**Hand-over after the customer visit: 300 mm wafer thinning grinder**

The customer packages stacked chips. He needs a machine that takes full-thickness silicon wafers, grinds their backs thin, polishes away the grinding damage and returns them clean and dry. Today the wafers travel between three machines, and the thin ones break on the way. We expect to build about 20 a year.

**Wafers**
- 300 mm across and 0.775 mm thick, on tape or bonded to a carrier.
- Final silicon thickness down to 50 µm, set to the micron.
- Taper must be correctable without opening the grinding chamber.
- The customer's polishing recipe needs up to 49 kPa on the wafer.
- Output: at least 10 wafers an hour.

**Loading**
- Two standard 25-wafer pods (FOUPs), seated 900 mm above the floor and 505 mm apart, on the standard three-pin coupling.

**Site**
- Clean room at 20–25 °C. Oil and grease must not reach a wafer.
- Floor area of 5 × 8 m for everything, with doors shut. Total dry mass at most 9,000 kg.
- 400 V three-phase, 63 A for the machine itself. Auxiliary units can have feeds of their own.
- Compressed air at 0.6 MPa, deionised water at 0.3 MPa, nitrogen, exhaust and drains are at hand. There is no house vacuum of the quality needed.
- Wet parts meet deionised water, silica slurry and dilute ammonia.

**Safety**
- If air, vacuum or cooling fails, the wheels must leave the wafers before anything is damaged.
- Reaching toward a moving pod, or opening a door, must take the power from whatever moves.
- If a chemical tank leaks, its whole content must be held.

Processes and suppliers are open.

---

**What ten wafers an hour asks for**

Ten an hour leaves 360 s per wafer. I allow 300 s each for rough and fine grinding. One chuck serving both wheels in turn would need 600 s, or six wafers an hour. Two separate grinders would keep pace, but a half-ground wafer would have to be lifted and seated again.

So three chucks stand 120° apart on one index table, at a radius of 300 mm: one loads while two grind. The wafer stays on its chuck from rough to fine.

I design for 300 N of grinding force. At a friction ratio of 0.3 that is 90 N along the rim. A 5.5 kW motor at 3,000 rpm gives 17.5 N m, or 118 N at the teeth's 148 mm radius.

**A table that doesn't tip**

If the table hung on the index motor's bearing alone, grinding would press far outside an output only 220 mm across. Instead it floats on a ring seat from 800 to 960 mm across, outside the chuck centres. With chucks and drives I allow 800 kg; 7.8 kN on 0.22 m² needs 35 kPa, far below the 0.6 MPa supply. A drive plate turned down to a 2 mm diaphragm carries the torque but gives in height and tilt, so the motor doesn't fight the seat.

Cables, air and vacuum for the chucks pass up the motor's hollow shaft and twist. That avoids a large rotary joint, but limits the table to ±120°. Every third index therefore runs 240° back, which takes 4 s at 60°/s.

**Holding and measuring thin silicon**

Each chuck is a dense alumina body with a porous alumina plate of 294 mm. The wafer overlaps it by 3 mm all round, which seals it. At −80 kPa the plate holds with 0.068 m² × 80 kPa = 5.4 kN. A liquid-ring pump in the vacuum cabinet must supply that, as the house can't; to be tested with all chucks open. The body's top is 306 mm across, so a rim stays free beside the wafer for one finger of a contact gauge; the other finger rests on the wafer.

Contact gauges also read tape and carrier. The fine station therefore gets an infrared interferometer as well, which reads the silicon alone.

**Spindles without oil**

Ball bearings would put grease above an open, wet wafer. Both spindles run on air, with gaps of 0.03 mm. Graphite thrust pads of 124 × 90 mm, 5,700 mm² each, lie above and below the shaft's collar; it takes 53 kPa more pressure above than below to carry the 300 N. Porous pads usually need gaps of 0.01 mm or less, so their pressure and stiffness at 0.03 mm must be worked out, and the gap probably narrowed.

Each spindle hangs in a cast bracket with 1 mm of room all round, on three ring piezo actuators. Their screws pass through them. Changing their voltages tilts the wheel, so taper is corrected with the chamber shut.

The feed is a ball screw of 5 mm lead with a 23-bit encoder: 5 mm / 2²³ = 0.6 nm per count. The wheel's rim presses up to 400 mm in front of the rails. That makes 300 N × 0.4 m = 120 N m, or about 530 N on runner blocks 225 mm apart. Travel is 130 mm: 30 down, 100 up.

**Iron, but not a solid block**

Beds, columns, saddles and spindle brackets are GJL-300 grey iron. A solid grinder bed of 1,160 × 2,030 × 640 mm would weigh 10.9 t and break the mass limit alone. The bed is hollow, with 30 mm walls and a 40 mm top.

At 20 machines a year, full-mould casting saves permanent patterns. It suits ribs and hand holes. The pads for rails and runner blocks stand at least 5 mm proud, so that the faces around them can stay as cast.

The grinder stands on four mounts of its own, 20 mm clear of the enclosure frame. Pumps, compressor and chemicals go into four separate cabinets, which keeps their vibration off the bed.

**Two heads on one pad**

With one polishing head, polishing and handling would share 360 s. Two heads double that to 720 s, though only one at a time may press fully. Their 340 mm carriers stand 380 mm apart and reach 360 mm from the platen's centre, inside its 365 mm radius.

At 49 kPa a wafer needs 0.0707 m² × 49 kPa = 3.5 kN. With 1 kN on the retaining ring that makes 4.5 kN; the lift is rated at 5.4 kN. A thin steel diaphragm lets each carrier lie flat on the pad.

**Keeping dry wafers away from wet ones**

A single robot would carry slurry back to the pods. A dry robot on a 505 mm track serves both ports, and a wet robot serves polisher and cleaners. Partitions with shuttered slits lie between them, and a fan filter unit blows down into each bay.

The wet robot's vacuum paddle turns over: the ground face must lie down on the pad and up in the cleaner. A three-armed transfer arm, 400 mm in radius, loads and unloads the chucks.

**Materials and processes**

- **Shafts and table:** 420 stainless, turned and ground. Journals are hardened, and their shoulders have run-outs for the grinding wheel.
- **Bearing bushes:** bronze, honed.
- **Ceramics:** pressed, fired, then ground on their faces.
- **Cleaner chucks, cups and grips:** PVDF, PP and PEEK, machined from stock.
- **Brush and conditioner arms:** 6061 aluminium with a PTFE coat against ammonia and slurry.
- **Enclosure:** welded 50 × 3 mm tube and mostly 1.5 mm sheet, laser-cut and folded, so only the chiller door's louvres need a press tool.
- **Bought:** motors, guides, screws, wheels, gauges, pumps, valves, filters and most controls.

**Order of assembly**

1. Level the grinder bed; fit pan, seat and index motor.
2. Build the table with its chucks and drives aside, plug its lines and lower it in.
3. Fit the rear hood, columns, spindles and gauges, then the front hood.
4. Set the polisher beside it, and lower the rear frame over both.
5. Add transfer arm and electrics, then dock the front module.
6. Lay the harnesses while the frames stand open; then close the skin.
7. Connect the cabinets, and grind the chucks in place under their own wheels.

**Check against the brief**

- **50 µm, set to the micron:** to be tested. The feed resolves it; gauges and heat decide the result.
- **Taper correction with the chamber shut:** the means are there; the range is to be tested.
- **49 kPa polishing:** missed as drawn. The lift has the force, but at a friction of 0.4 the pad drags each head along its traverse with 4.5 kN × 0.4 = 1.8 kN, against 1.4 kN rated. One head loads the platen with 1.8 kN × 0.19 m = 340 N m, against 400 rated. Both heads at full pressure need 680 N m, which only the 900 N m peak covers. So the traverses must be rated well above 1.8 kN, and only one head at a time may press fully, the other lifted; that leaves each wafer under 360 s of it. The friction is a guess, to be measured: above 400 N m / (4.5 kN × 0.19 m) = 0.47, even one head overloads the platen. The membrane has one pressure zone, so edge and middle can't be trimmed separately.
- **Clean and dry return:** to be tested. Two cleaners brush, rinse and spin at up to 2,000 rpm.
- **10 wafers an hour:** to be tested. Grinding, the longest index and 10 s of approach and retreat take 314 of 360 s. Polishing at full pressure must fit into 360 s too.
- **Pods:** met; 900 mm high, 505 mm apart, three pins.
- **No oil or grease on wafers:** to be tested. The greased head lifts work above the wet pad, and need seals or drip trays.
- **Wetted materials at 20–25 °C:** to be tested with the customer's chemicals. The wet robot's bare aluminium paddle needs a PTFE coat first.
- **Floor area:** met; about 4.2 × 6.8 m of the 5 × 8 m, with the operator's arm at rest.
- **9,000 kg:** estimated at 7,700 kg; to be weighed.
- **63 A:** to be tested. I count on 48 A, but the feeders' rated currents add up to 68 A, so the drives must not all draw them together: the controller must cap the total at 63 A, which may slow a cycle.
- **Loss of air, vacuum or cooling:** a relay for each removes the controller's enable, and it lifts the wheels. The 20 l air reservoir, falling from 6 to 4 bar, gives 40 l, or 4 s at an estimated 600 l/min. Braking 0.16 kg m² from 314 rad/s with 17.5 N m takes 3 s. That is tight; to be tested. Vacuum has no such reserve: it needs a tank with a check valve, unless the wheels prove to lift before a chuck lets go.
- **Power off on reaching in or opening a door:** missed in part. Light curtain and ten door switches cut the mains drives and the 48 V servos. Air cylinders, the ports' 24 V lifts and the 24 V tool motors stop only through the controller. Lift-off panels and the cabinets' doors have latches but no switches. Reaching over the curtain's top, at about 1,290 mm, also needs assessing, as does its distance of only 0.1 m from an undocked pod. A safety valve must vent the cylinders of ports and shutters, but not the air bearings. The cylinders of cups and gauges must be blocked where they stand, as a sinking cup would bare a wafer that still spins. The safety relay must also cut the 24 V to lifts and tool motors. Panels and cabinet doors need switches that stop what moves behind them, and the curtain and its side guards must become as tall and as deep as the assessment asks. Wheels and cleaners coast after the cut, so their doors need locks that hold until they stand still.
- **Leaking tank:** met; each bund holds 1.350 × 0.822 × 0.160 m = 177 l, less about 10 l for pump and filter, and the tank 150 l.

**What holds up release**

The model that follows has none of these changes yet. Those against reaching in and open doors hold up its release, as do the stronger traverses, the head lifts' seals, the thrust pads' gap, the paddle's coat and the vacuum reserve; the controller's two limits can wait for the first run.

design.py (build123d, millimetres) builds the pieces and their assembly, and ends with product, the parts list, where each made piece names the folder of its shop programs. Part 1 of 9:

FILE: design.py
"""300 mm wafer thinning grinder: front end with two load ports, two cleaners, grinder, polisher and four supply cabinets."""

import functools
import itertools
import math
import re
from collections import defaultdict, namedtuple
from contextlib import contextmanager

from build123d import *


# ---- Enclosures. x = 0 is their middle, y = 0 the front face.
HALF_W, FRONT_L, TOTAL_L = 1075, 1650, 3900
SKIRT_Z, SILL_Z, LINTEL_Z, FRONT_H, REAR_H = 58, 921, 1867, 2350, 1875
SHEET, TALL_SHEET, ROOF_T, PANEL_D, DOOR_D, SEAM = 1.5, 2, 2, 25, 18, 4
PAN_BEND = 2.5  # inner radius of the panels' folds
WELD_GAP = 0.1  # at the welded corners of pan and trays
PILLAR_X, PILLAR_D = (-991, 971), 45
FRONT_SEAM_X, FRONT_SEAM_Z = 269, 1374
FRONT_SEAMS = (45, 581, 1104, 1627)
REAR_SEAMS = (1653, 2140, 2627, 3114, 3484, 3854)
WINDOW_W, WINDOW_H, WINDOW_Z = 192, 436, 1335
LATCH_IN, LATCH_ZS, DOOR_GRIP_Z = 70, (1014, 1752), 1393
GRIP_IN, GRIP_Z, LOCK_IN, FRONT_LOCK_IN = 107, 851, 55, 106
PIVOT_IN, PIVOT_PIN, LUG_T, DOOR_SWING = 11, (5.7, 5.4), 3.5, 100  # concealed pivots
DOOR_SWITCH_L = 56  # its plug stands out behind the frame's tube
FAN_BODY, FAN_D, FAN_Z = 292, 120, 280  # cooling of the electrics
OUTLET_SLOT, OUTLET_XS, OUTLET_ZS = (120, 8), range(-195, 196, 130), range(1500, 1790, 16)
DOOR_SEAL, DOOR_SEAL_IN = 10, 35  # foam strip, squeezed to 7
INTAKE_D, INTAKE_PITCH, INTAKE_Y = 30, 200, 185
ROOF_SEAMS = (1652, 2250, 3080, 3900)
RECESS_Y, RECESS_Z, RECESS_D = (79, 547), (116, 594), 78
SIDE_STOP, FRONT_STOP = (1738, 1266), (200, 961)
BLOWER_AT, FRONT_TOWER, REAR_TOWER = (616, 3308), (-1034, 2208), (1004, 3850)
LAMP_Z, FRONT_BUTTON_ZS, DATA_SOCKET_Z, MONITOR_SOCKET_Z, HOLSTER_Z = 1177, (1138, 1095), 1039, 877, 795
CONTROL_PLATE, CONTROL_PLATE_Z, CONTROL_SCREW_ZS, STRIP_HOLE = (66, 300), 1060, (917, 1112), (185, 720)
SHUT_OFF_VALVES, PRESSURE_SWITCH_YS, FLOW_SWITCH_Y, SWITCH_ROW_Z = ((178, 508), (262, 467, 90)), (172, 242), 314, 661
ROOF_GLAND_XS, ROOF_GLAND_Y, ROOF_SCREW_XS = (622, 660, 698), 2295, range(-780, 781, 260)
ROOF_VENT_D, ROOF_VENT_XS, ROOF_VENT_YS = 24, range(-900, 901, 100), (3620, 3700, 3780)
BLOWER_FLANGE, BLOWER_INLET = 196, 76
TRAY_XS, TRAY_W = (76, 715), 385
REAR_TOP = REAR_H - SEAM

# ---- Welded frames behind the panels
TUBE, TUBE_WALL = 50, 3
POST_X = HALF_W - PANEL_D - TUBE / 2
FRONT_YS = (50, 837.5, 1625)
REAR_YS = (1675, 3850)
FLOOR_RAIL_Z, DECK_RAIL_Z, SILL_RAIL_Z, HEAD_RAIL_Z, CEILING_RAIL_Z = 87, 730, 940, 1848, 1943
PORT_RAIL_Z, LOCK_RAIL_Z, BACK_POST_X = 1290, 1530, 215
PAD_T, DECK_T = 12, 15
DECK_Z = DECK_RAIL_Z + TUBE / 2 + DECK_T
FRONT_FEET, REAR_FEET = (62, 790, 1542), (1695, 2770, 3830)
FRONT_ANCHORS, REAR_ANCHORS = (265, 1405), (1925, 3600)
FILTER_UNIT, FILTER_X = (1175, 575, 250), 362  # FFU 1175 x 575

# ---- Load ports and pods (load port and FOUP standard)
WAFER_D, WAFER_T, WAFER_Z = 300, 0.775, 1000
STACK_KG = 0.3  # a wafer bonded to its carrier
PORT_PITCH, PORT_W, PORT_T, PORT_ZS = 505, 470, 15, (64, 1376)
PORT_XS = (-640, -640 + PORT_PITCH)
SEAT_Z, DOCK_STROKE, POD_FACE = 900, 70, 166
POD_Y = -PORT_T - DOCK_STROKE - POD_FACE
POD_PINS, POD_CREASE = ((-115, 80), (115, 80), (0, -120)), -40
POD_DOOR_W, POD_DOOR_H, POD_DOOR_Z, KEY_X = 365, 307, 166.5, 129
DOOR_PINS = ((70, 105), (-70, -105))
STAGE_W, STAGE_Y, STAGE_ZS = 365, -455, (835, 880)
COVER_Y, PORT_CAP_Z, HEADER_H, HEADER_T, STRUT_HALF = -318, 247, 128, 8, 45
PORT_DOOR_BACK, PORT_DOOR_DOWN, PORT_LIFT_Z = 50, 330, 505
DOCK_T, DOCK_UNIT_X, POD_SENSOR_X, PORT_HOLE = 12, -50, 50, (110, 125)
GUARD_XS, GUARD_L, GUARD_ZS, GUARD_TUBE = (-972, 148), 488, (788, 1362), 25
CURTAIN_ZS, CURTAIN_CAP, CURTAIN_CORE = (838, 1290), 28, (20, 24)

# ---- Operator's arm
ARM_SHOULDER, ARM_Z = (1021, -42), 1020
ARM_LINK, ARM_LINK_TURN, ARM_REACH, ARM_RISE = 300, 235, 250, 300
MONITOR, MONITOR_OUT, MONITOR_Z = (560, 335, 100), 127, 1548
TRAY_OUT, TRAY_Z = 575, 1168

# ---- Wafer handling and cleaning
TRACK_Y, TRACK_GAUGE, TRACK_Z = 450, 300, 132
WET_ROBOT, STAND_BORE, STAND_HEAD = (470, 1250), 204, 252
LINK, HAND, HAND_T, BLADE_T, BLADE_LEDGE = 300, 450, 12, 3.4, 2.4
FLIP_X, FLIP_Z, FLIP_HEEL, FLIP_WALL = 70, 42, 24, 10
PADDLE_D, PADDLE_T, PADDLE_EAR, PADDLE_NECK, PADDLE_SHANK = 120, 8, (10, 44), (60, 13), 50  # ear and neck: long, wide
PADDLE_GROOVE = 100, 3, 1  # diameter, width, depth
CLEANERS = ((640, 450), (-200, 1200))
PARTITION_T, SLIT = 2, (336, 50)  # slit 300
SWING_ARM, STONE_ARM, SWING_T = 270, 500, 16
NEST_Z, NEST_T, NEST_R, BLADE_LANE = 960, 12, 165, 130
POCKET_R = WAFER_D / 2 + 0.3  # wafer pocket 300
GRIP_PIVOT, GRIP_W, GRIP_SWING, GRIP_PIN, GRIP_NOSE, GRIP_TAIL = (158.5, 28), 9, 14, (4, 28), 11, 34
SPIN_PILOT, LANCE_D, LANCE_Z = 3, 8, 985
STANDPIPE_R, STANDPIPE_D, STANDPIPE_H, CUP_FLOOR = 132, 34, 28, 10
CUP_PORT_R, NOZZLE_R, NOZZLE_TURNS = 150, 260, (20, 2, 38)  # water, ammonia, nitrogen
DISPENSE_PIPE = 12, 2, 264, 200, 36  # diameter, wall, height, reach, bend
FITTING_STEM, FITTING_SEAT = 14, 8
TRANSFER_Y, TRANSFER_R, TRANSFER_T = -700, 400, 15
SUCTION_D, SUCTION_CIRCLE, SUCTION_CUPS, SUCTION_DROP, MAT_T = 280, 200, 6, 28, 16
SHUTTLE_Y, SHUTTLE_SCREW_Y, SHUTTLE_RELIEF = 1100, 1585, 10
LIQUID_VALVES, AIR_VALVES, RESERVOIR = (620, 150), (740, 1000), (120, 1440)
LIQUID_BANK, AIR_BANK = (25, 22, 105), (28, 14, 75)  # valves, pitch, height
HEAD_VALVES, HEAD_BANK = (870, 1130), (2, 52, 100)

# ---- Grinder, measured from the index table's axis
GRINDER = (-400, 2900)
BASE_HALF, BASE_YS, BASE_Z, BASE_WALL, BASE_TOP = 580, (-1140, 890), 130, 30, 40
WELL_D, WELL_Z, INDEX_MOTOR_Z = 800, 400, 600
TABLE_D, TABLE_ZS = 1000, (830, 910)
SEAT_D, SEAT_SINK, SEAT_JET_R = 960, 3, 440
DRIVE_PLATE_ZS = (655, 670)
CHUCK_R, AIR_GAP = 300, 0.03
CHUCK_HOUSING_D, CHUCK_HOUSING_ZS, CHUCK_JOURNAL_D, CHUCK_SEAT_Z, CHUCK_AIR_Z = 170, (750, 930), 100, 965, 805
CHUCK_D, CHUCK_TOP_D, CHUCK_FLANGE_T, CHUCK_STUB_D, CHUCK_THRUST_D, SHAFT_BORE = 340, 306, 20, 40, 160, 10
POROUS_D, POROUS_T, VACUUM_RINGS, VACUUM_GROOVE = 294, 10, (90, 170, 250), (6, 3)
HUB_D, HUB_BORE, TABLE_BORE, TABLE_CAP_D, CAP_T = 340, 290, 150, 250, 8
DIAPHRAGM = 134, 286, 2  # inside, outside, thickness
WALL_T, WALL_TOP, WALL_TURNS = 4, 1010, (-30, 90, 210)
SEAT_SCREWS, SEAT_EYES, TABLE_EYES, HUB_SCREWS, BEARING_SCREWS, PULLEY_SCREWS, CHUCK_SCREWS = 915, 930, 700, 315, 206, 70, 323  # bolt circles
TILT_CIRCLE, CAP_SCREWS, UNION_SCREWS, MOUNT_SCREWS, WHEEL_SCREWS = 214, 163, 57, 56, 262
SHAFT_END_D, ROTOR_SEAT_D, THRUST_D, WHEEL_BORE, WHEEL_H, MOUNT_D = 30, 60, 128, 230, 30, 290
TILT_H, SPINDLE_FLANGE_T, SPINDLE_CAP_T, BRACKET_WALL = 20, 20, 20, 28
FEED_RAIL, RAIL_PAD, RAIL_SHOULDER, SPANNER_SLOT = 460, 44, 4, (44, 12)
PULLEY_DS, PULLEY_ZS, PULLEY_SEAT = (114.6, 57.3), (695, 725), 12
BELT_CENTRES, BELT_TAKE_UP = 301.1, 5  # a belt of 875, taut; the motor slides this far each way
WHEEL_D, WHEEL_OFFSET, WHEEL_Z, FEED_RANGE = 300, 148, 1020, (-30, 100)  # the last 10 follow the teeth's wear and the chucks' dressing
WHEEL_MOUNT_ZS, WHEEL_PILOT = (WHEEL_Z + 25, WHEEL_Z + 48), 11
SPINDLE_X = CHUCK_R * math.cos(math.radians(30))
SPINDLE_Y = CHUCK_R * math.sin(math.radians(30)) + WHEEL_OFFSET
SPINDLE_D, THRUST_ZS, MOTOR_ZS, SPINDLE_FLANGE_Z, SPINDLE_TOP = 180, (1110, 1130), (1385, 1515), 1500, 1560
JOURNAL_D, BUSH_D, BUSH_TOP, NOSE_Z, NOSE_SCREWS, THRUST_FEED_R = 80, 130, 1360, 1085, 157, 53
JACKET_D, JACKET_Z, STATOR_D, SHRINK_FIT, BOND_PLAY = 146, 1375, 120, 0.08, 0.06
THRUST_PAD, PLENUM = (124, 90, 5), (8, 1.5)  # outside, bore, thickness; width and depth of the groove in its back
SPINDLE_PORTS = {"air": 1305, "vent": 1367.5, "coolant in": 1395, "coolant out": 1535}
COOLANT_GROOVE, COOLANT_LEAD, GALLERY = 5, 14, 16
SEAL_CORD, SEAL_GROOVE = 3, (4.15, 2.3)  # O-rings; width and depth of their grooves
BEARING_SEAL_D, BEARING_SEAL_ZS, BORE_LEAD = CHUCK_HOUSING_D - 2 * SEAL_GROOVE[1], (835.5, 904), 1.5
CHUCK_SEAL_D, JACKET_SEAL_D, JACKET_SEAL_ZS = 18, JACKET_D - 2 * SEAL_GROOVE[1], (1382, 1550)
COLUMN_Y, COLUMN_HALF, COLUMN_D, COLUMN_TOP, CHANNEL_D = 550, 195, 330, 1670, 110
RAIL_X, BLOCK_H, BLOCK_ZS, SADDLE_T, SADDLE_ZS = 155, 45, (1295, 1520), 65, (1240, 1570)
PAD_RISE, BRACKET_Z, LEDGE_Z = 5, 1270, 1258
TENON_SLOT, TENON_H = 20, 5
TENON_XS = 172, 172 + TENON_SLOT - 0.06
LIMIT_X, LIMIT_Z, LIMIT_MARGIN = 110, 1460, 2
SCREW_Y, NUT_Z, NUT_H, SUPPORT_H, FEED_MOTOR_Z = 45, 1273, 70, 40, 1050
SUPPORT_Z = NUT_Z + FEED_RANGE[0] - (NUT_H + SUPPORT_H) // 2
PAN_HALF, PAN_YS, PAN_D, HOOD_Y, HOOD_Z = 570, (-540, 535), 110, -385, 1200
APRON_Z, APRON_SCREW_YS = 825, (-372, -348)
BELLOWS = 220, 186, 7, 1  # outside, inside, folds, wall
GAUGE_TURNS, PAN_T, PAN_SCREWS, WHEEL_NOZZLES = (-150, -18), 2, ((520, -490), (-520, 490)), ((-430, 470, 0), (430, 470, 180))
GAUGE_POST, OPTICAL_POST, GAUGE_Z, OPTICAL_REACH = (520, 190), (530, 40), 1033, 230
GAUGE_LIFT = 13  # lifted, the gauges let the table's walls pass
STONE_POST = (-480, -335)

# ---- Polisher, measured from the platen's axis
POLISHER = (590, 2600)
POLISHER_HALF, POLISHER_YS = 385, (-840, 620)
PLATEN_D, PLATEN_T, POLISH_PAD_T = 730, 50, 3
PLATEN_DRIVE = 150, 8, 20  # driving square: side, height, corner radius
BASIN = 151, 384, 262, 20, 2  # radii of hole and wall, height, corner, sheet; the rim stands 32 above the pad
CONDITIONER_POST, CONDITIONER_ARM, CONDITIONER_SWEEP = (-320, 350), 390, (-8, -47)
DUCT = 90, 3
HEAD_X, HEAD_STROKE, HEAD_LIFT, HEAD_WEAR, HEAD_SHELF_Z, HEAD_SHELF_T = 190, 620, 60, 10, 1150, 14  # the end of the lift's stroke follows the wear of pad and ring
HEAD_D, HEAD_T, HEAD_RIM, RING_T, RING_SCREWS, RING_CHANNELS = 340, 40, 18, 20, 324, 12
MEMBRANE_D, MEMBRANE_T, MEMBRANE_SQUEEZE = 309, 2, 0.4
GIMBAL_D, GIMBAL_Z, GIMBAL_RIM, GIMBAL_SCREWS, GIMBAL_FILLET, GIMBAL_WEB = 256, 26, 10, 238, 3, (72, 220, 2.5)  # web: inside, outside, thickness
STEM_BORE, STEM_L, STEM_SEAL_Z = 22.8, 14, -8
BACKING_D, BACKING_Z, PICK_UP_RINGS, PICK_UP_GROOVE = 292, 56, (120, 220), (20, 6)
BEAM_HALF, BEAM_Z, HEAD_LIFT_Z, CARRIAGE_T = 40, 1410, 1360, 20
BRACKET_XS, BRACKET_HALF, BRACKET_H, CHEEK_TOE = (-55, 60), 58, 260, 60

# ---- Ways of cables and hoses
TRUNK_Z, TRUNK_HALF, FRONT_TRAY_Y, FRONT_TRAY_Z, WATER_LANES, WATER_SHIFT = 228, 118, 1100, 114, range(676, 701, 12), 40
SECTION, SLOT_PITCH, SLOT_ROWS, BRANCH_YS, BRANCH_Z, HAND_HOLE_SILL = (102, 1080, 26), 16, 100, (2640, 2050), 350, 270  # a tray section: wide, long, high
OVERHEAD_TRAY_XS, OVERHEAD_TRAY_YS, OVERHEAD_TRAY_Z, OVERHEAD_Z, RISER = (-1000, 108), (3405, 3595), 1730, 1780, (208, 3460)
OVERHEAD_TIE_XS, OVERHEAD_DROP, OVERHEAD_LANES = (50, -250, -550, -800), (-915, 3512), {"gauges": 3488, "safety": 3512}
GROMMET_D, GROMMET_BORE, GROMMET_WALLS, GROMMET_CATCH, TONGUE_Z, BASE_H, STUD_FOOT, RISER_TIE_ZS = 35, 31, (3, 4), 5, 14, 7, 2, (560, 980, 1350, 1600)
FEED_CABLE_Z, HUB_HOLE_Z, HOOD_ENTRY, LOOP_YS, LOOP_Z, SOCKET_R, SOCKET_TOP = 850, 775, (535, 390), (122, -78), 1540, 52, 1588
CHAIN_R, CHAIN_W, CHAIN_H, CHAIN_LOWER, CHAIN_UPPER, CHAIN_TONGUE = 75, 60, 30, 330, 136, 30
BEAM_TOP, SHELF_Y, SHELF_SCREW_Y, HEAD_CHAIN_X, HEAD_CHAIN_Z, HEAD_RISER_X, TOW_Y, TOW_REACH = 1500, 2400, 450, 67, 1517, 800, 70, 150
TROUGH_AT, TROUGH_Z, TRACK_CHAIN_Y, TOW_X = (-400, 726), 74, 712, -135
BOX, BOX_AT, BOX_PITCH = (370, 100, 45), (280, 935), (32, 50)
DRY_BAY_HOLE, ATTIC_HOLE, UNDER_DECK_Z, FIRST_INLET = (740, 170), (946, 1560), 550, 17
PAN_DRAIN, BASIN_DRAIN, HOOD_OUTLET, BAY_OUTLET = (440, -440), (290, -120), (410, 1100), (950, 1480)
DRAIN_D, DRIP_D, SUMP_D, GRINDER_SUMP, POLISHER_SUMP = 32, 16, 10, (420, -900), (80, -740)

# ---- Supply cabinets: x from, x to, y from, y to, z from, z to
CABINET_Z = 86
VACUUM_BOX = (2282, 3058, 610, 1588, CABINET_Z, 1875)
CHILLER_BOX = (2407, 3040, 2400, 3666, 113, 1812)
SUPPLY_BOX, SUPPLY_PITCH = (1575, 3035, 5040, 5915, CABINET_Z, 1630), 1660
CABINET_D, CABINET_TUBE, CABINET_FLOOR, RUNNER_W, RUNNER_T = 20, 40, 4, 60, 10
VACUUM_SCREW_YS, VACUUM_SCREW_ZS = (665, 1097, 1529), (133, 542, 951, 1011, 1421, 1831)
COLLAR_BORE, COLLAR_H = 146, 78
COLLAR_AT, POLE_TOWER_AT, GLAND_PLATE = (2684, 1080), (2949, 728), ((2378, 2500), (688, 996))
MAIN_GLAND, GLAND_XS, GLAND_YS = (2430, 742), (2410, 2462), range(820, 959, 46)
DRAUGHT_GAUGE_AT, METER_X, METER_Z, ROCKER_Z, SCREEN_Z = (2396, 1640), 2506, 1351, 1275, 1312
BUTTON_PITCH, BUTTON_Z, SWING_LATCH_AT, LEAK_MONITOR_Z, VACUUM_ANCHOR_Y = 88, 1150, (3000, 978), 205, 186
CHILLER_SCREEN_Z, CHILLER_STOP_X, CHILLER_BREAKER_AT, CHILLER_GAUGE_AT, FILLER_AT = 1304, 2918, (2531, 1625), (2957, 325), (2517, 2850)
CHILLER_HINGE_ZS, CHILLER_FAN_Y, CHILLER_FAN_ZS, CHILLER_PULL_Y = (261, 963, 1665), 2476, (342, 1747), 331
CHILLER_ANCHOR_YS, CHILLER_ANCHOR_ZS = (2512, 3632), (218, 164)
CHILLER_VALVES, CHILLER_PORTS = ((2960, 1542), (2928, 850)), ((2960, 636), (2960, 488), (2935, 436))
SUPPLY_XS, SUPPLY_YS, SUPPLY_LOW_Y, SUPPLY_UNION_YS = (-489, -150), (320, 705), 592, (236, 333)  # from the cabinet's front right corner
SUPPLY_FILL, SUPPLY_VENT, SUPPLY_TOWER = (-335, 283), (-935, 300), (-1320, 833)
FRONT_PULL_ZS, SIDE_PULL_ZS, ROSETTE_ZS, ROSETTE_D, SUPPLY_UNION_Z = (454, 1161), (533, 1116), (241, 891), 70, 1552
CHEST_YS, CHEST_ZS = (900, 1306), (541, 1420)
CHILLER_PANEL_YS, CHILLER_PANEL_ZS = (2611, 3605), ((166, 991), (1052, 1732))
VENT_PITCH, LOUVRE_PITCH, CHILLER_GAUGE_PITCH = 116.5, 77.5, 87.5
LOUVRE, LOUVRE_X, LOUVRE_UP, LOUVRE_RISE, LOUVRE_COUNT = (48, 14, 6), 189, 20, 23, (7, 3)
TRIM, TRIM_Z, TRIM_SLOT, TRIM_SLOT_ZS = (524, 130, 3), 950, (516, 6), (903, 943)
BADGE, BADGE_AT, FAN_HOLES, CHILLER_SEAM = (150, 40, 2), (2500, 1787), 42, 2.5
CHILLER_LATCH_AT = 2452, 1100
HATCH, HATCH_AT = (765, 330, 8), (-942, 635)  # from the cabinet's front right corner
HATCH_OPENING, HATCH_SPIGOT, HINGE_IN = (700, 270), 4, 250
SWITCH_PLATE, SWITCH_PLATE_Z, WALL_BREAKER_AT = (740, 320), 1350, (-290, -85)
SWITCH_COVER_H, COVER_PLAY, CABLE_SLOT = 150, 0.4, (700, 45)
BUND, BUND_X, BEARER = (1354, 826, 160, 2), 28, (30, 50)  # long, wide, high, thick: it holds 177 l

# ---- Bought pumps (diameter, length), vessels (diameter, height, neck) and plate packs (wide, high)
PLANT = {
    "Vacuum pump": (190, 440), "Water pump": (140, 360), "Bellows pump": (130, 300), "Heat exchanger": (120, 520), "Evaporator": (120, 520),
    "Water separator": (240, 560, 40), "Filter housing": (120, 840, 30), "Compressor": (180, 420, 22),
    "Coolant tank": (280, 700, 60), "Day tank": (500, 850, 160), "Air reservoir": (240, 470, 30),
}
PLANT_BOLT_OUT, NECK_H = 14, 30

# ---- Bodies of the snap-in panel parts: diameter, or wide and high
SNAP = {
    "Grip": (94, 36), "Door latch": (36, 84), "Filter fan": (FAN_BODY, FAN_BODY), "Push button": 22, "Pilot lamp": 16,
    "Data socket": (18, 38), "Monitor socket": (34, 30), "Pressure switch": (31, 31), "Flow switch": (33, 43), "Roof gland": 14, "Port cap": (28, 36),
    "Chest handle": (140, 112), "Draught gauge": 78, "Touch screen": (176, 124), "Panel meter": (72, 24), "Rocker switch": (13, 20), "Swing latch": (18, 78),
    "Leak monitor": (80, 48), "Chiller pull": (78, 32), "Supply pull": (78, 22), "Cabinet fan": 84, "Chiller screen": (184, 134), "Chiller breaker": (68, 100),
    "Chiller gauge": 62, "Chiller stop": 22, "Green union": 20, "Isolator handle": 22,
}

# ---- Finishes
WHITE, GREY, DARK, IRON = "#e8e7e9 paint", "#c9c8ca plastic", "#3a3a3c plastic", "#8d9399 paint"
PTFE_COAT = "#4d5a55 plastic"  # on aluminium that meets slurry or ammonia

# ---- Metric screws: pitch, clearance hole, cap head, key
THREADS = {4: (0.7, 4.5, 7, 3), 5: (0.8, 5.5, 8.5, 4), 6: (1, 6.6, 10, 5), 8: (1.25, 9, 13, 6), 10: (1.5, 11, 16, 8), 12: (1.75, 13.5, 18, 10), 16: (2, 17.5, 24, 14)}
BUTTON_HEADS = {4: (7.6, 2.2, 2.5), 5: (9.5, 2.75, 3), 6: (10.5, 3.3, 4)}
SCREW_LENGTHS = {
    "Cap": {4: (16,), 5: (20,), 6: (20, 30, 40), 8: (25, 30, 100), 10: (35, 60), 12: (50,), 16: (60,)},
    "Button": {4: (8,), 5: (10,), 6: (12,)},
    "Washer": {8: (25,)},
    "Thumb": {6: (10,)},
}

# ---- Bought flange-mounted drives
# case: diameter, length; flange: diameter, thickness, screw, count; output: diameter, height, screw, circle, count;
# quill: diameter of the lifting tube that holds the turning motor, in units that do both; bore: of a hollow shaft
Round = namedtuple("Round", "bought case flange output grams quill bore", defaults=(0, 0))
ROUND_DRIVES = {
    "Robot drive": Round("lift and turn robot column, ball screw spline, two 400 W servos with brake, inner harness and tube to its flange", (200, 560), (250, 15, 8, 3), (110, 100, 6, 70, 3), 28000, 130),
    "Arm drive": Round("hollow servo actuator 48 V 50 W with strain wave gear 50:1, with bus and one tube led through its shaft", (56, 34), (80, 6, 4, 2), (44, 13, 4, 28, 2), 650),
    "Transfer drive": Round("lift and turn actuator, ball screw spline, two 200 W servos with brake, three inner tubes to its flange", (120, 320), (160, 12, 8, 3), (60, 305, 6, 38, 3), 14000, 76),
    "Swing drive": Round("lift and swing actuator, two 48 V 50 W bus servos with brake, inner lead to its flange", (60, 150), (90, 8, 5, 2), (30, 305, 5, 16, 2), 3000, 40),
    "Tool motor": Round("sealed gear motor 24 V 40 W", (40, 60), (62, 4, 4, 2), (24, 20, 8, 0, 1), 420),
    "Spin motor": Round("sealed hollow-shaft servo motor 200 V 750 W", (90, 150), (124, 10, 6, 3), (40, 190 + SPIN_PILOT, 5, 24, 2), 5200),
    "Cup cylinder": Round("non-rotating air cylinder 32 x 60", (50, 130), (76, 8, 5, 2), (20, 95, 8, 0, 1), 800),
    "Gauge cylinder": Round("miniature cylinder 10 x 15", (14, 30), (32, 4, 4, 2), (8, 22, 4, 0, 1), 40),
    "Index motor": Round("hollow direct-drive torque motor 400 V 2 kW with absolute encoder", (280, 180), (340, 20, 10, 4), (220, 55, 10, 110, 3), 62000, bore=70),
    "Chuck motor": Round("servo motor 400 V 1 kW with planetary gearbox 5:1", (90, 210), (136, 15, 6, 3), (24, 25 + PULLEY_SEAT, 8, 0, 1), 6500),
    "Feed motor": Round("servo motor 400 V 750 W with brake and 23-bit encoder", (76, 170), (106, 10, 5, 3), (19, 50, 0, 0, 0), 3800),
    "Platen motor": Round("direct-drive torque motor 400 V 5 kW with cross roller bearing, shaft and flange seals", (300, 220), (360, 20, 10, 4), (200, 177 - BASIN[4] + PLATEN_DRIVE[1], 10, 56, 3), 105000),
    "Head motor": Round("hollow servo actuator 400 V 750 W with reducer 20:1 and union for air and vacuum", (80, 150), (108, 8, 5, 3), (60, 40, 6, 38, 3), 5500),
}

# ---- Bought linear units
# wide, high over the slider, slider's length, stroke, screw at each end; sink: the depth of its counterbore;
# motor: side, length, length of the coupling housing, and the end of the case that carries it
# beside: how far off the middle a motor lies that is folded back along the case; rows: where the screws stand across each end
Linear = namedtuple("Linear", "bought wide high slider stroke screw grams sink motor beside rows", defaults=(0, None, 0, (0,)))
LINEAR_DRIVES = {
    "Dock unit": Linear("guided air cylinder 16 x 70", 60, 38, 80, DOCK_STROKE, 5, 900, sink=5),
    "Port lift": Linear("ball screw actuator with guide, folded 24 V 60 W servo with brake", 60, 40, 60, PORT_DOOR_DOWN, 5, 2800, sink=6, motor=(30, 100, 18, 1), beside=50),  # the pod's door comes down over it
    "Port retreat": Linear("guided air cylinder 16 x 50", 50, 30, 50, PORT_DOOR_BACK, 5, 520),
    "Track drive": Linear("ball screw actuator, lead 20, 400 W servo", 80, 36, 120, PORT_PITCH, 6, 6500, motor=(60, 120, 85, -1)),
    "Shuttle unit": Linear("sealed belt actuator with guide, 100 W servo", 80, 50, 100, 817, 6, 7200, motor=(40, 90, 5, -1)),
    "Shutter unit": Linear("guided air cylinder 12 x 65", 40, 20, 40, 65, 4, 280),
    "Head traverse": Linear("sealed ball screw actuator with twin guides, 400 W servo", 140, 45, 140, HEAD_STROKE, 10, 15000, motor=(60, 120, 5, 1)),
    "Head lift": Linear("ball screw actuator with twin guides, lead 2, 600 W servo with brake", 100, 30, 100, HEAD_LIFT, 8, 5400, motor=(60, 175, 5, 1), rows=(-35, 35)),
}


# ======== Features

CUT = Mode.SUBTRACT
UP, DOWN, FORE, AFT = (0, 0, 1), (0, 0, -1), (0, -1, 0), (0, 1, 0)
ACROSS_X, ACROSS_Y = Plane.YZ, Plane((0, 0, 0), (1, 0, 0), (0, -1, 0))


def polar(radius, angle):
    return radius * math.cos(math.radians(angle)), radius * math.sin(math.radians(angle))


def circle_of(diameter, count, start=0):
    return [polar(diameter / 2, start + 360 * k / count) for k in range(count)]


def grid_of(us, vs):
    return [(u, v) for u in us for v in vs]


def both(size):
    return -size, size


def block(xs, ys, zs, mode=Mode.ADD, r=0):
    """A box between two values on each axis; r rounds its upright edges."""
    wide, deep = abs(xs[1] - xs[0]), abs(ys[1] - ys[0])
    with BuildSketch(Plane.XY.offset(min(zs))) as plan:
        with Locations((sum(xs) / 2, sum(ys) / 2)):
            RectangleRounded(wide, deep, r) if r else Rectangle(wide, deep)
    extrude(plan.sketch, abs(zs[1] - zs[0]), mode=mode)


def section_plane(axis, at):
    """Sketch plane square to an axis, and that axis. Its coordinates are y, z for X; x, z for Y; x, y for Z."""
    return {"X": (ACROSS_X.offset(at), (1, 0, 0)), "Y": (ACROSS_Y.offset(-at), AFT), "Z": (Plane.XY.offset(at), UP)}[axis]


def rounds(diameter, span, spots=((0, 0),), axis="Z", mode=Mode.ADD):
    """Cylinders or bores along an axis."""
    plane, way = section_plane(axis, span[0])
    with BuildSketch(plane) as plan:
        with Locations(*spots):
            Circle(diameter / 2)
    extrude(plan.sketch, span[1] - span[0], dir=way, mode=mode)


def pads(size, span, spots=((0, 0),), axis="Z", mode=Mode.ADD, r=0, turn=0):
    """Rectangular bosses, pockets or windows along an axis."""
    plane, way = section_plane(axis, span[0])
    with BuildSketch(plane) as plan:
        with Locations(*spots):
            RectangleRounded(*size, r, turn) if r else Rectangle(*size, turn)
    extrude(plan.sketch, span[1] - span[0], dir=way, mode=mode)


def hexagon(flats, zs, mode=Mode.ADD):
    with BuildSketch(Plane.XY.offset(zs[0])) as plan:
        RegularPolygon(flats / 2, 6, major_radius=False)
    extrude(plan.sketch, zs[1] - zs[0], mode=mode)


def outline(corners, plane):
    """A sketch through corners (u, v) or (u, v, radius)."""
    with BuildSketch(plane) as plan:
        Polygon(*[c[:2] for c in corners], align=None)
        for radius in {c[2] for c in corners if len(c) > 2}:
            spots = [c[:2] for c in corners if c[2:] == (radius,)]
            fillet([v for v in plan.vertices() if any(math.dist((v.X, v.Y), s) < 0.001 for s in spots)], radius)
    return plan.sketch


def prism(corners, span, axis="Z", mode=Mode.ADD):
    plane, way = section_plane(axis, span[0])
    extrude(outline(corners, plane), span[1] - span[0], dir=way, mode=mode)


def turned(corners, mode=Mode.ADD):
    """A profile of (radius, z) revolved about z."""
    revolve(outline(corners, Plane.XZ), Axis.Z, mode=mode)


def stepped(z, *steps, bore=0, mode=Mode.ADD):
    """A turned shape that rises from z in steps of (diameter, z at its top)."""
    corners = [(bore / 2, z)]
    for diameter, top in steps:
        corners += [(diameter / 2, z), (diameter / 2, top)]
        z = top
    turned(corners + [(bore / 2, z)], mode)


def lead_in(size, *rims):
    """Chamfers round edges, each named by its diameter and height."""
    chamfer([edge for edge in edges().filter_by(GeomType.CIRCLE) if any(math.dist((2 * edge.radius, edge.arc_center.Z), rim) < 0.2 for rim in rims)], size)


def relief(diameter, z, way, inside=False):
    """Run-out for the grinding wheel at a shoulder, upward (1) or downward (-1) from it."""
    mouth, root = (diameter / 2 + (depth if inside else -depth) for depth in (-0.1, 0.8))
    turned([(mouth, z), (root, z, 0.6), (root, z + 3 * way, 0.6), (mouth, z + 3 * way)], CUT)


def around(radius, angle, z):
    return *polar(radius, angle), z


def passages(rows):
    """Drilled ways for air and water: diameter, mouth, end."""
    for diameter, mouth, end in rows:
        with BuildSketch(Plane(mouth, z_dir=Vector(end) - Vector(mouth))) as plan:
            Circle(diameter / 2)
        extrude(plan.sketch, math.dist(mouth, end), mode=CUT)
        with Locations(Plane(end, z_dir=Vector(end) - Vector(mouth))):
            Cone(diameter / 2, diameter / 20, 0.27 * diameter, align=(Align.CENTER, Align.CENTER, Align.MIN), mode=CUT)


def folded(line, thick, span, axis="Z"):
    """Sheet bent along a line of corners, lying on its left. The inner radius is one thickness, or a corner's third number."""
    points = [Vector(*c[:2]) for c in line]
    ways = [(b - a).normalized() for a, b in zip(points, points[1:])]
    near, far = [], []
    for corner, point, before, after in zip(line, points, ways[:1] + ways, ways + ways[-1:]):
        side = Vector(0, 0, 1).cross(before + after) * (thick / (1 + before.dot(after)))
        inner, bend = (corner[2:] or (thick,))[0], before.cross(after).Z
        radii = ((), ()) if abs(bend) < 0.001 else ((inner + thick,), (inner,))[:: 1 if bend > 0 else -1]
        near.append((point.X, point.Y, *radii[0]))
        far.append((point.X + side.X, point.Y + side.Y, *radii[1]))
    prism(near + far[::-1], span, axis)


def barbs(wide, high, sheet=SHEET):
    """Two spring catches that snap in behind a sheet, on a body of that width."""
    for side in both(1):
        prism([(side * (wide / 2 - 0.5), -sheet), (side * (wide / 2 + 0.7), -sheet), (side * (wide / 2 - 0.5), -sheet - 6)], both(high / 2), "Y")


# ======== Pieces and their hole tables

PIECES = {}
HOLES = defaultdict(dict)  # piece: its holes, threads and cut-outs, each entering along -z of its place
Hole = namedtuple("Hole", "kind place size depth pitch")  # kind: hole, window, thread, or seat (a thread for a made piece)


def hole_tool(hole):
    with BuildPart() as tool:
        if hole.kind == "window":
            pads(hole.size[:2], (-hole.depth, 0), r=hole.size[2])
        else:
            rounds(hole.size, (-hole.depth, 0))
    return tool.part.moved(hole.place)


def piece(**entry):
    """Lists a piece, and cuts the holes that the parts fixed to it need."""

    def listed(shape):
        name = re.sub(r"\bm(?=\d)", "M", shape.__name__[5:].replace("_", " ").capitalize())
        PIECES[name] = entry if "bought" in entry else {"folder": shape.__name__[5:], **entry}

        @functools.cache
        @functools.wraps(shape)
        def drilled():
            blank, tools = shape(), [hole_tool(hole) for hole in HOLES[name].values()]
            with BuildPart() as part:
                add(blank)
                if tools:
                    add(tools, mode=CUT)
            return part.part

        drilled.piece, drilled.undrilled = name, shape
        return drilled

    return listed


def made(material, finish, **more):
    return piece(material=material, finish=finish, **more)


def bought(what, finish, grams=None, **more):
    return piece(bought=what, finish=finish, **({"grams": grams} if grams else {}), **more)


def moving_grams(unit):
    """What a drive's moving parts weigh: a quarter of it at most."""
    if isinstance(unit, Linear):
        return round(unit.grams / 4)
    steel = 0.0078 * math.pi * (unit.output[0] / 2) ** 2 * (unit.case[1] / 2 + unit.output[1])
    return round(min(unit.grams / 4, steel))


def drive_case(unit):
    return bought(unit.bought, "#34363a paint" if isinstance(unit, Round) else "aluminium", unit.grams - moving_grams(unit))


def drive_quill(unit):
    return bought(unit.bought, "stainless steel", round(0.8 * moving_grams(unit)))


def drive_output(unit):
    return bought(unit.bought, "stainless steel", round((0.2 if getattr(unit, "quill", 0) else 1) * moving_grams(unit)))


def thread(diameter, pitch, start, end, male=True):
    return [{"male": male, "d": diameter, "pitch": pitch, "from": [0, 0, start], "to": [0, 0, end]}]


# ======== Fitting

COPIES, PLACE, BODY = defaultdict(list), {}, {}
JOINS, JOINTS, DRIVES, COUPLES, STOPS, SPRINGS, TOOLS, CABLES = [], [], [], [], [], [], [], []
STEPS = [[]]
TUBES, PANS, PLATES = {}, {}, {}  # sizes of the sawn members, folded pans and flat plates
MEMBERS, DOOR_SWITCHES = {}, {}  # the room that each frame member takes; the switches by their door's wall and seams


def spot(x=0, y=0, z=0, turn=0):
    return Location((x, y, z), (0, 0, turn))


def facing(normal, x=0, y=0, z=0, turn=0):
    """A place whose z is that normal; on an upright face its y points up."""
    across = Vector(UP).cross(Vector(normal)) if not normal[2] else Vector(1, 0, 0)
    return Location(Plane((x, y, z), across, normal)) * Rot(0, 0, turn)


def wall(normal, at):
    """Places on an upright face, by their x or y and their height."""
    return lambda along, z, turn=0: facing(normal, *((at, along) if normal[0] else (along, at)), z, turn)


def point(place, x=0, y=0, z=0):
    return [round(v, 3) for v in (place * Pos(x, y, z)).position]


def direction(place, way=UP):
    return [round(v, 6) for v in (place * Pos(*way)).position - place.position]


def copy_of(name, place, body):
    COPIES[name].append(place)
    copy = f"{name}-{len(COPIES[name])}"
    PLACE[copy], BODY[copy] = place, body
    return copy


def step(copies, way, travel):
    STEPS[-1].append({"put": list(copies), "from": list(way), "travel": travel})


def fit_all(name, places, on=None, how=None, way=UP, travel=40, body=None):
    """Fits copies in one step, coming from their own direction "way"; they move with the copy that they are on."""
    copies = [copy_of(name, place, body or BODY.get(on, "frame")) for place in places]
    step(copies, direction(places[0], way), travel)
    JOINS.extend([copy, on, how] for copy in copies if how)
    return copies


def fit(name, place, *more, **words):
    return fit_all(name, [place], *more, **words)[0]


def fit_unit(parts, way, travel):
    """Fits the parts (name, place, body) of one bought unit together."""
    copies = [copy_of(*part) for part in parts]
    step(copies, way, travel)
    return copies


@contextmanager
def built_aside(name, way, travel):
    STEPS.append([])
    yield
    steps = STEPS.pop()
    STEPS[-1].append({"group": name, "steps": steps})
    step(["@" + name], way, travel)


@contextmanager
def brought_in(*move):
    """What is fitted here first comes this far, through an opening."""
    first = len(STEPS[-1])
    yield
    for entry in STEPS[-1][first:]:
        if "put" in entry:
            if "path" not in entry:
                travel = entry.pop("travel")
                entry["path"] = [[travel * v for v in entry.pop("from")]]
            entry["path"].append(list(move))


def cut(copy, place, kind, size, depth, pitch=None):
    own = PLACE[copy].inverse() * place
    key = (kind, size, *(round(v, 1) + 0 for v in (*own.position, *direction(own))))
    table = HOLES[copy.rpartition("-")[0]]
    if key not in table or table[key].depth < depth:
        table[key] = Hole(kind, own, size, depth, pitch)


def drill(copy, place, diameter, depth):
    cut(copy, place, "hole", diameter, depth)


def tap(copy, place, diameter, depth, pitch=None):
    cut(copy, place, "thread", diameter, depth, pitch or THREADS[diameter][0])


def window(copy, place, wide, high, depth=3, r=0):
    cut(copy, place, "window", (wide, high, r), depth)


def bolt(size, through, into, face, spots, grip, sink=0, head="Cap", bite=None, reach=2):
    """Screws at spots on a face, through "grip" of one or more copies into another. sink: the counterbore's depth; reach: how deep the face lies."""
    pitch, clear, across, _ = THREADS[size]
    through = [through] if isinstance(through, str) else through
    length = next(n for n in SCREW_LENGTHS[head][size] if n >= grip - sink + (bite or 1.4 * size))
    places = [face * Pos(u, v) for u, v in spots]
    for place in places:
        for copy in through:
            drill(copy, place, clear, grip)
        if sink:
            drill(through[0], place, across + 1, sink)
        tap(into, place * Pos(0, 0, -grip), size, length - grip + sink + 3 * pitch)
    return fit_all(f"{head} screw M{size}x{length}", [place * Pos(0, 0, -sink) for place in places], into, travel=length + sink + reach)


def bolt_on(name, place, host, size, spots, grip, sink=0, travel=40, **words):
    """Sets a piece on its host and screws it down."""
    copy = fit(name, place, host, travel=travel)
    bolt(size, copy, host, place * Pos(0, 0, grip), spots, grip, sink, **words)
    return copy


def screw_in(name, places, host, diameter, depth, pitch=None, travel=None):
    """Pieces that have a threaded stem of their own."""
    for place in places:
        cut(host, place, "thread" if "bought" in PIECES[name] else "seat", diameter, depth, pitch or THREADS[diameter][0])
    return fit_all(name, places, host, travel=travel or depth + 12)


def snap_in(name, places, host, travel=50):
    """Snap-in panel parts, in round or rectangular cut-outs 0.4 larger than their bodies."""
    size = SNAP[name]
    for place in places:
        window(host, place, size[0] + 0.4, size[1] + 0.4) if isinstance(size, tuple) else drill(host, place, size + 0.4, 3)
    return fit_all(name, places, host, "snap", travel=travel)


def joint(name, kind, on, place, span=None, axis=UP, **more):
    """A joint, and the body of the same name that it moves."""
    JOINTS.append({"name": name, "type": kind, "on": on, "moves": name, "at": point(place), "axis": direction(place, axis), **({"range": span} if span else {}), **more})


def drive(name, by, rated, peak, speed, brake=False):
    DRIVES.append({"joint": name, "by": list(by), "rated": rated, "peak": peak, "speed": speed, "brake": brake})


def round_drive(name, place, host, axis, turn=None, lift=None, liner=None):
    """Sinks a flange-mounted drive into its host. turn and lift: range, rated, peak, speed; liner: a pan that the flange clamps, and its thickness.
    Gives case, output and the output's face."""
    unit = ROUND_DRIVES[name]
    (diameter, long), (flange, thick, screw, count) = unit.case, unit.flange
    *sheets, lining = liner or (0,)
    place = place * Pos(0, 0, lining)
    for copy in (*sheets, host):
        drill(copy, place, diameter + 1, long + 1)
    bodies = {"case": BODY[host], **({"quill": axis + " lift"} if unit.quill else {}), "output": axis}
    parts = fit_unit([(f"{name} {part}", place, body) for part, body in bodies.items()], direction(place), long + 5)
    bolt(screw, [parts[0], *sheets], host, place * Pos(0, 0, thick), circle_of((diameter + flange) / 2 + 1, count, 90), thick + lining, bite=1.4 * screw - lining)
    if unit.quill:
        joint(bodies["quill"], "slide", BODY[host], place, lift[0])
        drive(bodies["quill"], parts[:2], *lift[1:], brake=True)
    span, *ratings = turn or lift or (None,)
    joint(axis, "slide" if lift and not turn else "hinge", BODY[parts[-2]], place, span)
    if ratings:
        drive(axis, parts[-2:], *ratings)
    return parts[0], parts[-1], place * Pos(0, 0, unit.output[1])


def to_output(copy, output, face, grip, sink=0, start=0, **words):
    """Screws a copy to the bolt circle of a round drive's output."""
    _, _, screw, circle, count = ROUND_DRIVES[output.rpartition(" ")[0]].output
    bolt(screw, copy, output, face * Pos(0, 0, grip), circle_of(circle, count, start), grip, sink, **words)


def on_output(name, output, face, *sizes, **words):
    """Sets a piece on a round drive's output and screws it down."""
    copy = fit(name, face, output)
    to_output(copy, output, face, *sizes, **words)
    return copy


def linear_length(unit):
    return unit.stroke + unit.slider + 8 * unit.screw


def end_screw(case, host, end):
    unit = LINEAR_DRIVES[case.rpartition(" ")[0]]
    bolt(unit.screw, case, host, PLACE[case] * Pos(0, 0, unit.high / 2), grid_of((end * (linear_length(unit) / 2 - 1.25 * unit.screw),), unit.rows), unit.high / 2, unit.sink, bite=unit.screw)


def linear_drive(name, place, host, axis, start, *ratings, ends=(-1, 1), **more):
    """Screws a linear unit to its host. The slider stands at the place and runs along its x, from start on. Gives the slider and its face."""
    unit = LINEAR_DRIVES[name]
    middle = place * Pos(start + unit.stroke / 2, 0, 0)
    pair = fit_unit([(name + " case", middle, BODY[host]), (name + " slider", place, axis)], direction(place), 60)
    for end in ends:
        end_screw(pair[0], host, end)
    joint(axis, "slide", BODY[host], place, [start, start + unit.stroke], (1, 0, 0), **more)
    drive(axis, pair, *ratings)
    return pair[1], place * Pos(0, 0, unit.high)


def plate(name, place, wide, high, thick, **words):
    """A flat plate about the place, on its +z side."""
    PLATES[name] = wide, high, thick
    return fit(name, place, **words)


def level_plate(name, xs, ys, z, thick, **words):
    return plate(name, spot(sum(xs) / 2, sum(ys) / 2, z), xs[1] - xs[0], ys[1] - ys[0], thick, **words)


def pan(name, place, wide, high, depth=PANEL_D, thick=SHEET, **words):
    """A sheet with four folded edges, its outer face at the place."""
    PANS[name] = wide, high, depth, thick
    return fit(name, place, **words)


def panel(name, face, along, zs, seam=SEAM, **words):
    """A pan on a wall, between four seams."""
    return pan(name, face(sum(along) / 2, sum(zs) / 2), abs(along[1] - along[0]) - seam, zs[1] - zs[0] - seam, **words)


class Weldment:
    """Square tubes, each welded to those that it touches."""

    def __init__(self, size=TUBE, thick=TUBE_WALL):
        self.size, self.thick, self.boxes = size, thick, {}

    def member(self, name, x, y, z, way=None):
        """One of x, y, z is a pair: the member's two ends."""
        axis = [isinstance(v, tuple) for v in (x, y, z)].index(True)
        box = [v if isinstance(v, tuple) else (v - self.size / 2, v + self.size / 2) for v in (x, y, z)]
        start = [v[0] if isinstance(v, tuple) else v for v in (x, y, z)]
        TUBES[name] = self.size, self.thick, box[axis][1] - box[axis][0]
        copy = copy_of(name, facing([int(k == axis) for k in range(3)], *start), "frame")
        step([copy], way or UP, 20)
        for other, room in self.boxes.items():
            laps = sorted(min(a[1], b[1]) - max(a[0], b[0]) for a, b in zip(box, room))
            if laps[0] > -0.01 and laps[1] > self.size / 4:
                JOINS.append([copy, other, "weld"])
        self.boxes[copy] = MEMBERS[copy] = box
        return copy

    def near(self, place):
        """The member next to a place."""
        return min(self.boxes, key=lambda copy: sum(max(a - v, v - b, 0) ** 2 for v, (a, b) in zip(place.position, self.boxes[copy])))

    def bolt(self, size, through, face, spots, grip, **words):
        """Screws a piece to whichever members lie behind its holes."""
        rows = defaultdict(list)
        for uv in spots:
            rows[self.near(face * Pos(*uv, -grip))].append(uv)
        for member, row in rows.items():
            bolt(size, through, member, face, row, grip, **words)


def vent_members():
    """A member that has no other hole is vented for welding"""
    for name, (size, thick, _) in TUBES.items():
        if not HOLES[name]:
            drill(name + "-1", PLACE[name + "-1"] * facing(FORE, 0, -size / 2, 2 * size), 4, thick)


# ======== Families of pieces


def sawn_tube(name):
    size, thick, length = TUBES[name]
    with BuildPart() as part:
        pads((size, size), (0, length), r=1.5 * thick)
        pads((size - 2 * thick, size - 2 * thick), (0, length), mode=CUT, r=0.5 * thick)
    return part.part


def flat_plate(name):
    wide, high, thick = PLATES[name]
    with BuildPart() as part:
        pads((wide, high), (0, thick))
    return part.part


def pan_shell(name, bend):
    wide, high, depth, thick = PANS[name]
    for inset, mode in ((0, Mode.ADD), (thick, CUT)):
        with BuildPart() as form:
            pads((wide - 2 * inset, high - 2 * inset), (-depth, -inset))
            fillet(form.edges().group_by(Axis.Z)[-1], bend - inset)
        add(form.part, mode=mode)


def pan_walls(name):
    wide, high, depth, thick = PANS[name]
    bend = max(PAN_BEND, thick) + thick
    pan_shell(name, bend)
    pads((2 * bend + 1, 2 * bend + 1), (-depth, 0), grid_of(both(wide / 2), both(high / 2)), mode=CUT)


def folded_pan(name):
    with BuildPart() as part:
        pan_walls(name)
    return part.part


def welded_pan(name):
    """A pan that holds liquid. Its walls meet edge to edge, and each corner is TIG-welded from floor to rim and leak-tested."""
    wide, high, depth, thick = PANS[name]
    corners = grid_of(both(wide / 2), both(high / 2))
    with BuildPart() as part:
        pan_shell(name, 2 * thick)
        for reach, zs in ((thick + WELD_GAP, (-depth, 0)), (2 * thick + WELD_GAP, (-2 * thick - WELD_GAP, 0))):
            pads((2 * reach, 2 * reach), zs, corners, mode=CUT)
    return part.part


def cap_screw(size, length, washer=None):
    _, _, across, key = THREADS[size]
    top = size + (washer[1] if washer else 0)
    with BuildPart() as part:
        stepped(-length, (size, 0), (across, top))
        if washer:
            stepped(0, washer)
        hexagon(key, (top - 0.55 * size, top), CUT)
    return part.part

def button_screw(size, length):
    across, high, key = BUTTON_HEADS[size]
    with BuildPart() as part:
        turned([(0, -length), (size / 2, -length), (size / 2, 0), (across / 2, 0), (across / 2, 0.3 * high), (0.65 * key, high), (0, high)])
        hexagon(key, (0.4 * high, high), CUT)
    return part.part


def round_case(name, cover=3):
    unit = ROUND_DRIVES[name]
    (diameter, long), (flange, thick, _, _) = unit.case, unit.flange
    with BuildPart() as part:
        stepped(-long, (diameter, 0), (flange, thick), bore=unit.bore)
        rounds((unit.quill or unit.output[0]) + 0.1, (cover - long, thick), mode=CUT)
    return part.part


def round_quill(name):
    unit = ROUND_DRIVES[name]
    diameter, top = unit.output[:2]
    with BuildPart() as part:
        rounds(unit.quill, (-unit.case[1] / 2, top - 8))
        rounds(diameter + 0.1, (top - diameter, top), mode=CUT)
    return part.part


def round_output(name):
    unit = ROUND_DRIVES[name]
    diameter, top = unit.output[:2]
    with BuildPart() as part:
        stepped(top - diameter if unit.quill else -unit.case[1] / 2, (diameter, top), bore=unit.bore)
    return part.part


def linear_case(name):
    unit = LINEAR_DRIVES[name]
    with BuildPart() as part:
        pads((linear_length(unit), unit.wide), (0, unit.high / 2))
        pads((1.5 * unit.screw, unit.wide), (unit.high / 2, unit.high - 2), grid_of(both((unit.stroke + unit.slider) / 2 + 0.75 * unit.screw), (0,)))
        if unit.motor:
            (side, long, neck, end), root = unit.motor, linear_length(unit) / 2
            past = lambda *sizes: sorted(end * (root + (-size if unit.beside else size)) for size in sizes)
            housing = (unit.wide / 2, unit.beside + side / 2) if unit.beside else both(side / 3)
            block(past(0, neck), housing, (0, unit.high / 2 if unit.beside else min(side, unit.high) - 2))
            pads((side, side), past(neck, neck + 0.75 * long), [(unit.beside, side / 2)], "X", r=side / 8)
            rounds(side - 4, past(neck, neck + long), [(unit.beside, side / 2)], "X")
    return part.part


def linear_slider(name):
    unit = LINEAR_DRIVES[name]
    with BuildPart() as part:
        pads((unit.slider, unit.wide), (unit.high / 2, unit.high))
    return part.part


# ======== Enclosures

FRONT, BACK = wall(FORE, 0), wall(AFT, TOTAL_L)
SIDES = {side: wall((side, 0, 0), side * HALF_W) for side in (1, -1)}
INSIDE_X = both(POST_X - TUBE / 2)
GRIP_BODY, LATCH_BODY = SNAP["Grip"], SNAP["Door latch"]
TOWER = "four-colour signal tower 24 V 5 W on folding pole"
TOWER_LENS, TOWER_LENS_Z = (60, 39, 12), 356  # diameter, height, bore


def pillar(wide, high, hand):
    with BuildPart() as part:
        line = [(-hand * wide, PANEL_D), (-hand * wide, 0), (0, 0), (0, PILLAR_D - SEAM / 2), (-hand * PANEL_D, PILLAR_D - SEAM / 2)]
        folded(line[::hand], 3, both(high / 2))
    return part.part


@made("mild steel S235", WHITE)
def make_right_pillar():
    return pillar(HALF_W - PILLAR_X[1] - SEAM / 2, FRONT_H - SKIRT_Z - SEAM / 2, 1)


@made("mild steel S235", WHITE)
def make_left_pillar():
    return pillar(HALF_W + PILLAR_X[0] - SEAM / 2, FRONT_H - SKIRT_Z - SEAM / 2, -1)


@made("mild steel S235", WHITE)
def make_rear_pillar():
    return pillar(HALF_W - PILLAR_X[1] - SEAM / 2, REAR_H - SKIRT_Z - SEAM, 1)


@made("mild steel S235", WHITE)
def make_pivot_lug():
    (diameter, high), root = PIVOT_PIN, PANEL_D - PIVOT_IN
    with BuildPart() as part:
        half = [(4.5, -4.5, 4), (4.5, root - 1.2, 3), (11, root - 1.2), (11, root)]
        prism(half + [(-x, *rest) for x, *rest in half[::-1]], (-LUG_T, 0))
        rounds(diameter, (0, high))
    return part.part


@bought("self-adhesive EPDM foam strip 10 x 10", "black rubber", 8, material="foam")
def make_short_door_seal():
    """One under and over the single door; two end to end at the double one."""
    with BuildPart() as part:
        pads((FRONT_SEAMS[1] - FRONT_SEAMS[0] - 2 * DOOR_SEAL_IN, DOOR_SEAL), (0, DOOR_SEAL))
    return part.part


@bought("snap-in cable bushing 35 mm for walls of 2 to 4, with strain relief tongue", "black plastic", 8, material="PA6")
def make_grommet():
    tongue = -GROMMET_BORE / 2 - 3, -GROMMET_BORE / 2
    with BuildPart() as part:
        stepped(-10, (GROMMET_D, 0), (GROMMET_D + 5, 2), bore=GROMMET_BORE)
        for turn, wall in zip(both(45), GROMMET_WALLS):
            with BuildPart(mode=Mode.PRIVATE) as catches:
                barbs(GROMMET_D + 0.6, GROMMET_CATCH, wall)
            add(catches.part.rotate(Axis.Z, turn))
        block(both(5), tongue, (0, 2 * TONGUE_Z))
        block(both(8), tongue, (2 * TONGUE_Z - 4, 2 * TONGUE_Z))
    return part.part


@bought("levelling foot M20, 80 mm base", "#8c8c8e paint", 620, material="stainless steel 304", threads=thread(20, 2.5, 8, -11))
def make_levelling_foot():
    with BuildPart() as part:
        turned([(0, -11), (10, -11), (10, 18), (16, 18), (40, 30, 3), (40, 50), (0, 50)])
        hexagon(30, (8, 18))
    return part.part


@made("stainless steel 304", "stainless steel")
def make_floor_bracket():
    with BuildPart() as part:
        folded([(0, 57), (0, 0), (85, 0)], 5, both(45), "Y")
        prism([(0, -45), (85, -45, 12), (85, 45, 12), (0, 45)], (0, 57), mode=Mode.INTERSECT)
        pads((9, 20), (0, 5), grid_of(both(30), (38,)), "X", CUT, r=4.4)
        rounds(14, (0, 5), [(55, 0)], mode=CUT)
    return part.part


@bought("snap-in recessed grip 104 x 46", DARK, 28, material="ABS")
def make_grip():
    with BuildPart() as part:
        pads((104, 46), (0, 2.5), r=3)
        pads(GRIP_BODY, (-16, 0))
        barbs(GRIP_BODY[0], 16)
        prism([(-16, 2.5), (-12, -14), (16, -14), (16, -3), (6, -3), (6, 2.5)], both(45), "X", CUT)
    return part.part


@bought("snap-in flush lever latch with lock, 112 x 48", DARK, 140, material="zinc")
def make_door_latch():
    with BuildPart() as part:
        prism([(-24, -56, 23), (24, -56, 23), (24, 56, 3), (-24, 56, 3)], (0, 4))
        pads(LATCH_BODY, (-16, 0))
        barbs(LATCH_BODY[0], 30)
        prism([(-17, -48, 16), (17, -48, 16), (17, 28), (-17, 28)], (4, 6))
        pads((22, 9), (1, 4), [(0, 44)], mode=CUT, r=3)
    return part.part


@bought("keyed screw latch M6 with escutcheon 26 x 48", "#d9d8da paint", 60, material="zinc", threads=thread(6, 1, -PANEL_D, -PANEL_D - 10))
def make_panel_lock():
    with BuildPart() as part:
        pads((26, 48), (0, 6), r=7)
        stepped(-PANEL_D - 10, (6, -PANEL_D), (16, 0))
        rounds(15, (6, 7.5), [(0, 6)])
        pads((2.5, 9), (3, 7.5), [(0, 6)], mode=CUT)
    return part.part


@bought("coded door interlock switch M12 24 V with holding magnet, for series connection by an 8-pole plug", "#c0281e plastic", 45, threads=thread(12, 1, 0, -10))
def make_door_switch():
    with BuildPart() as part:
        stepped(-DOOR_SWITCH_L, (11, -10), (12, 0), (18, PANEL_D - SHEET))
    return part.part


@bought("emergency stop button 22 mm, two break contacts, with guard ring", "#c9bd35 plastic", 70, threads=thread(22, 1.5, 0, -12))
def make_stop_guard():
    with BuildPart() as part:
        turned([(0, -35), (11, -35), (11, 0), (36, 0), (40, 36), (37, 36), (33, 3), (0, 3)])
        pads((90, 34), (12, 36), mode=CUT)
    return part.part


@bought("emergency stop button 22 mm, two break contacts, with guard ring", "#c4121e plastic", 20)
def make_stop_button():
    with BuildPart() as part:
        turned([(0, 3), (13, 3), (13, 22), (21, 22), (21, 36, 5), (0, 36)])
    return part.part
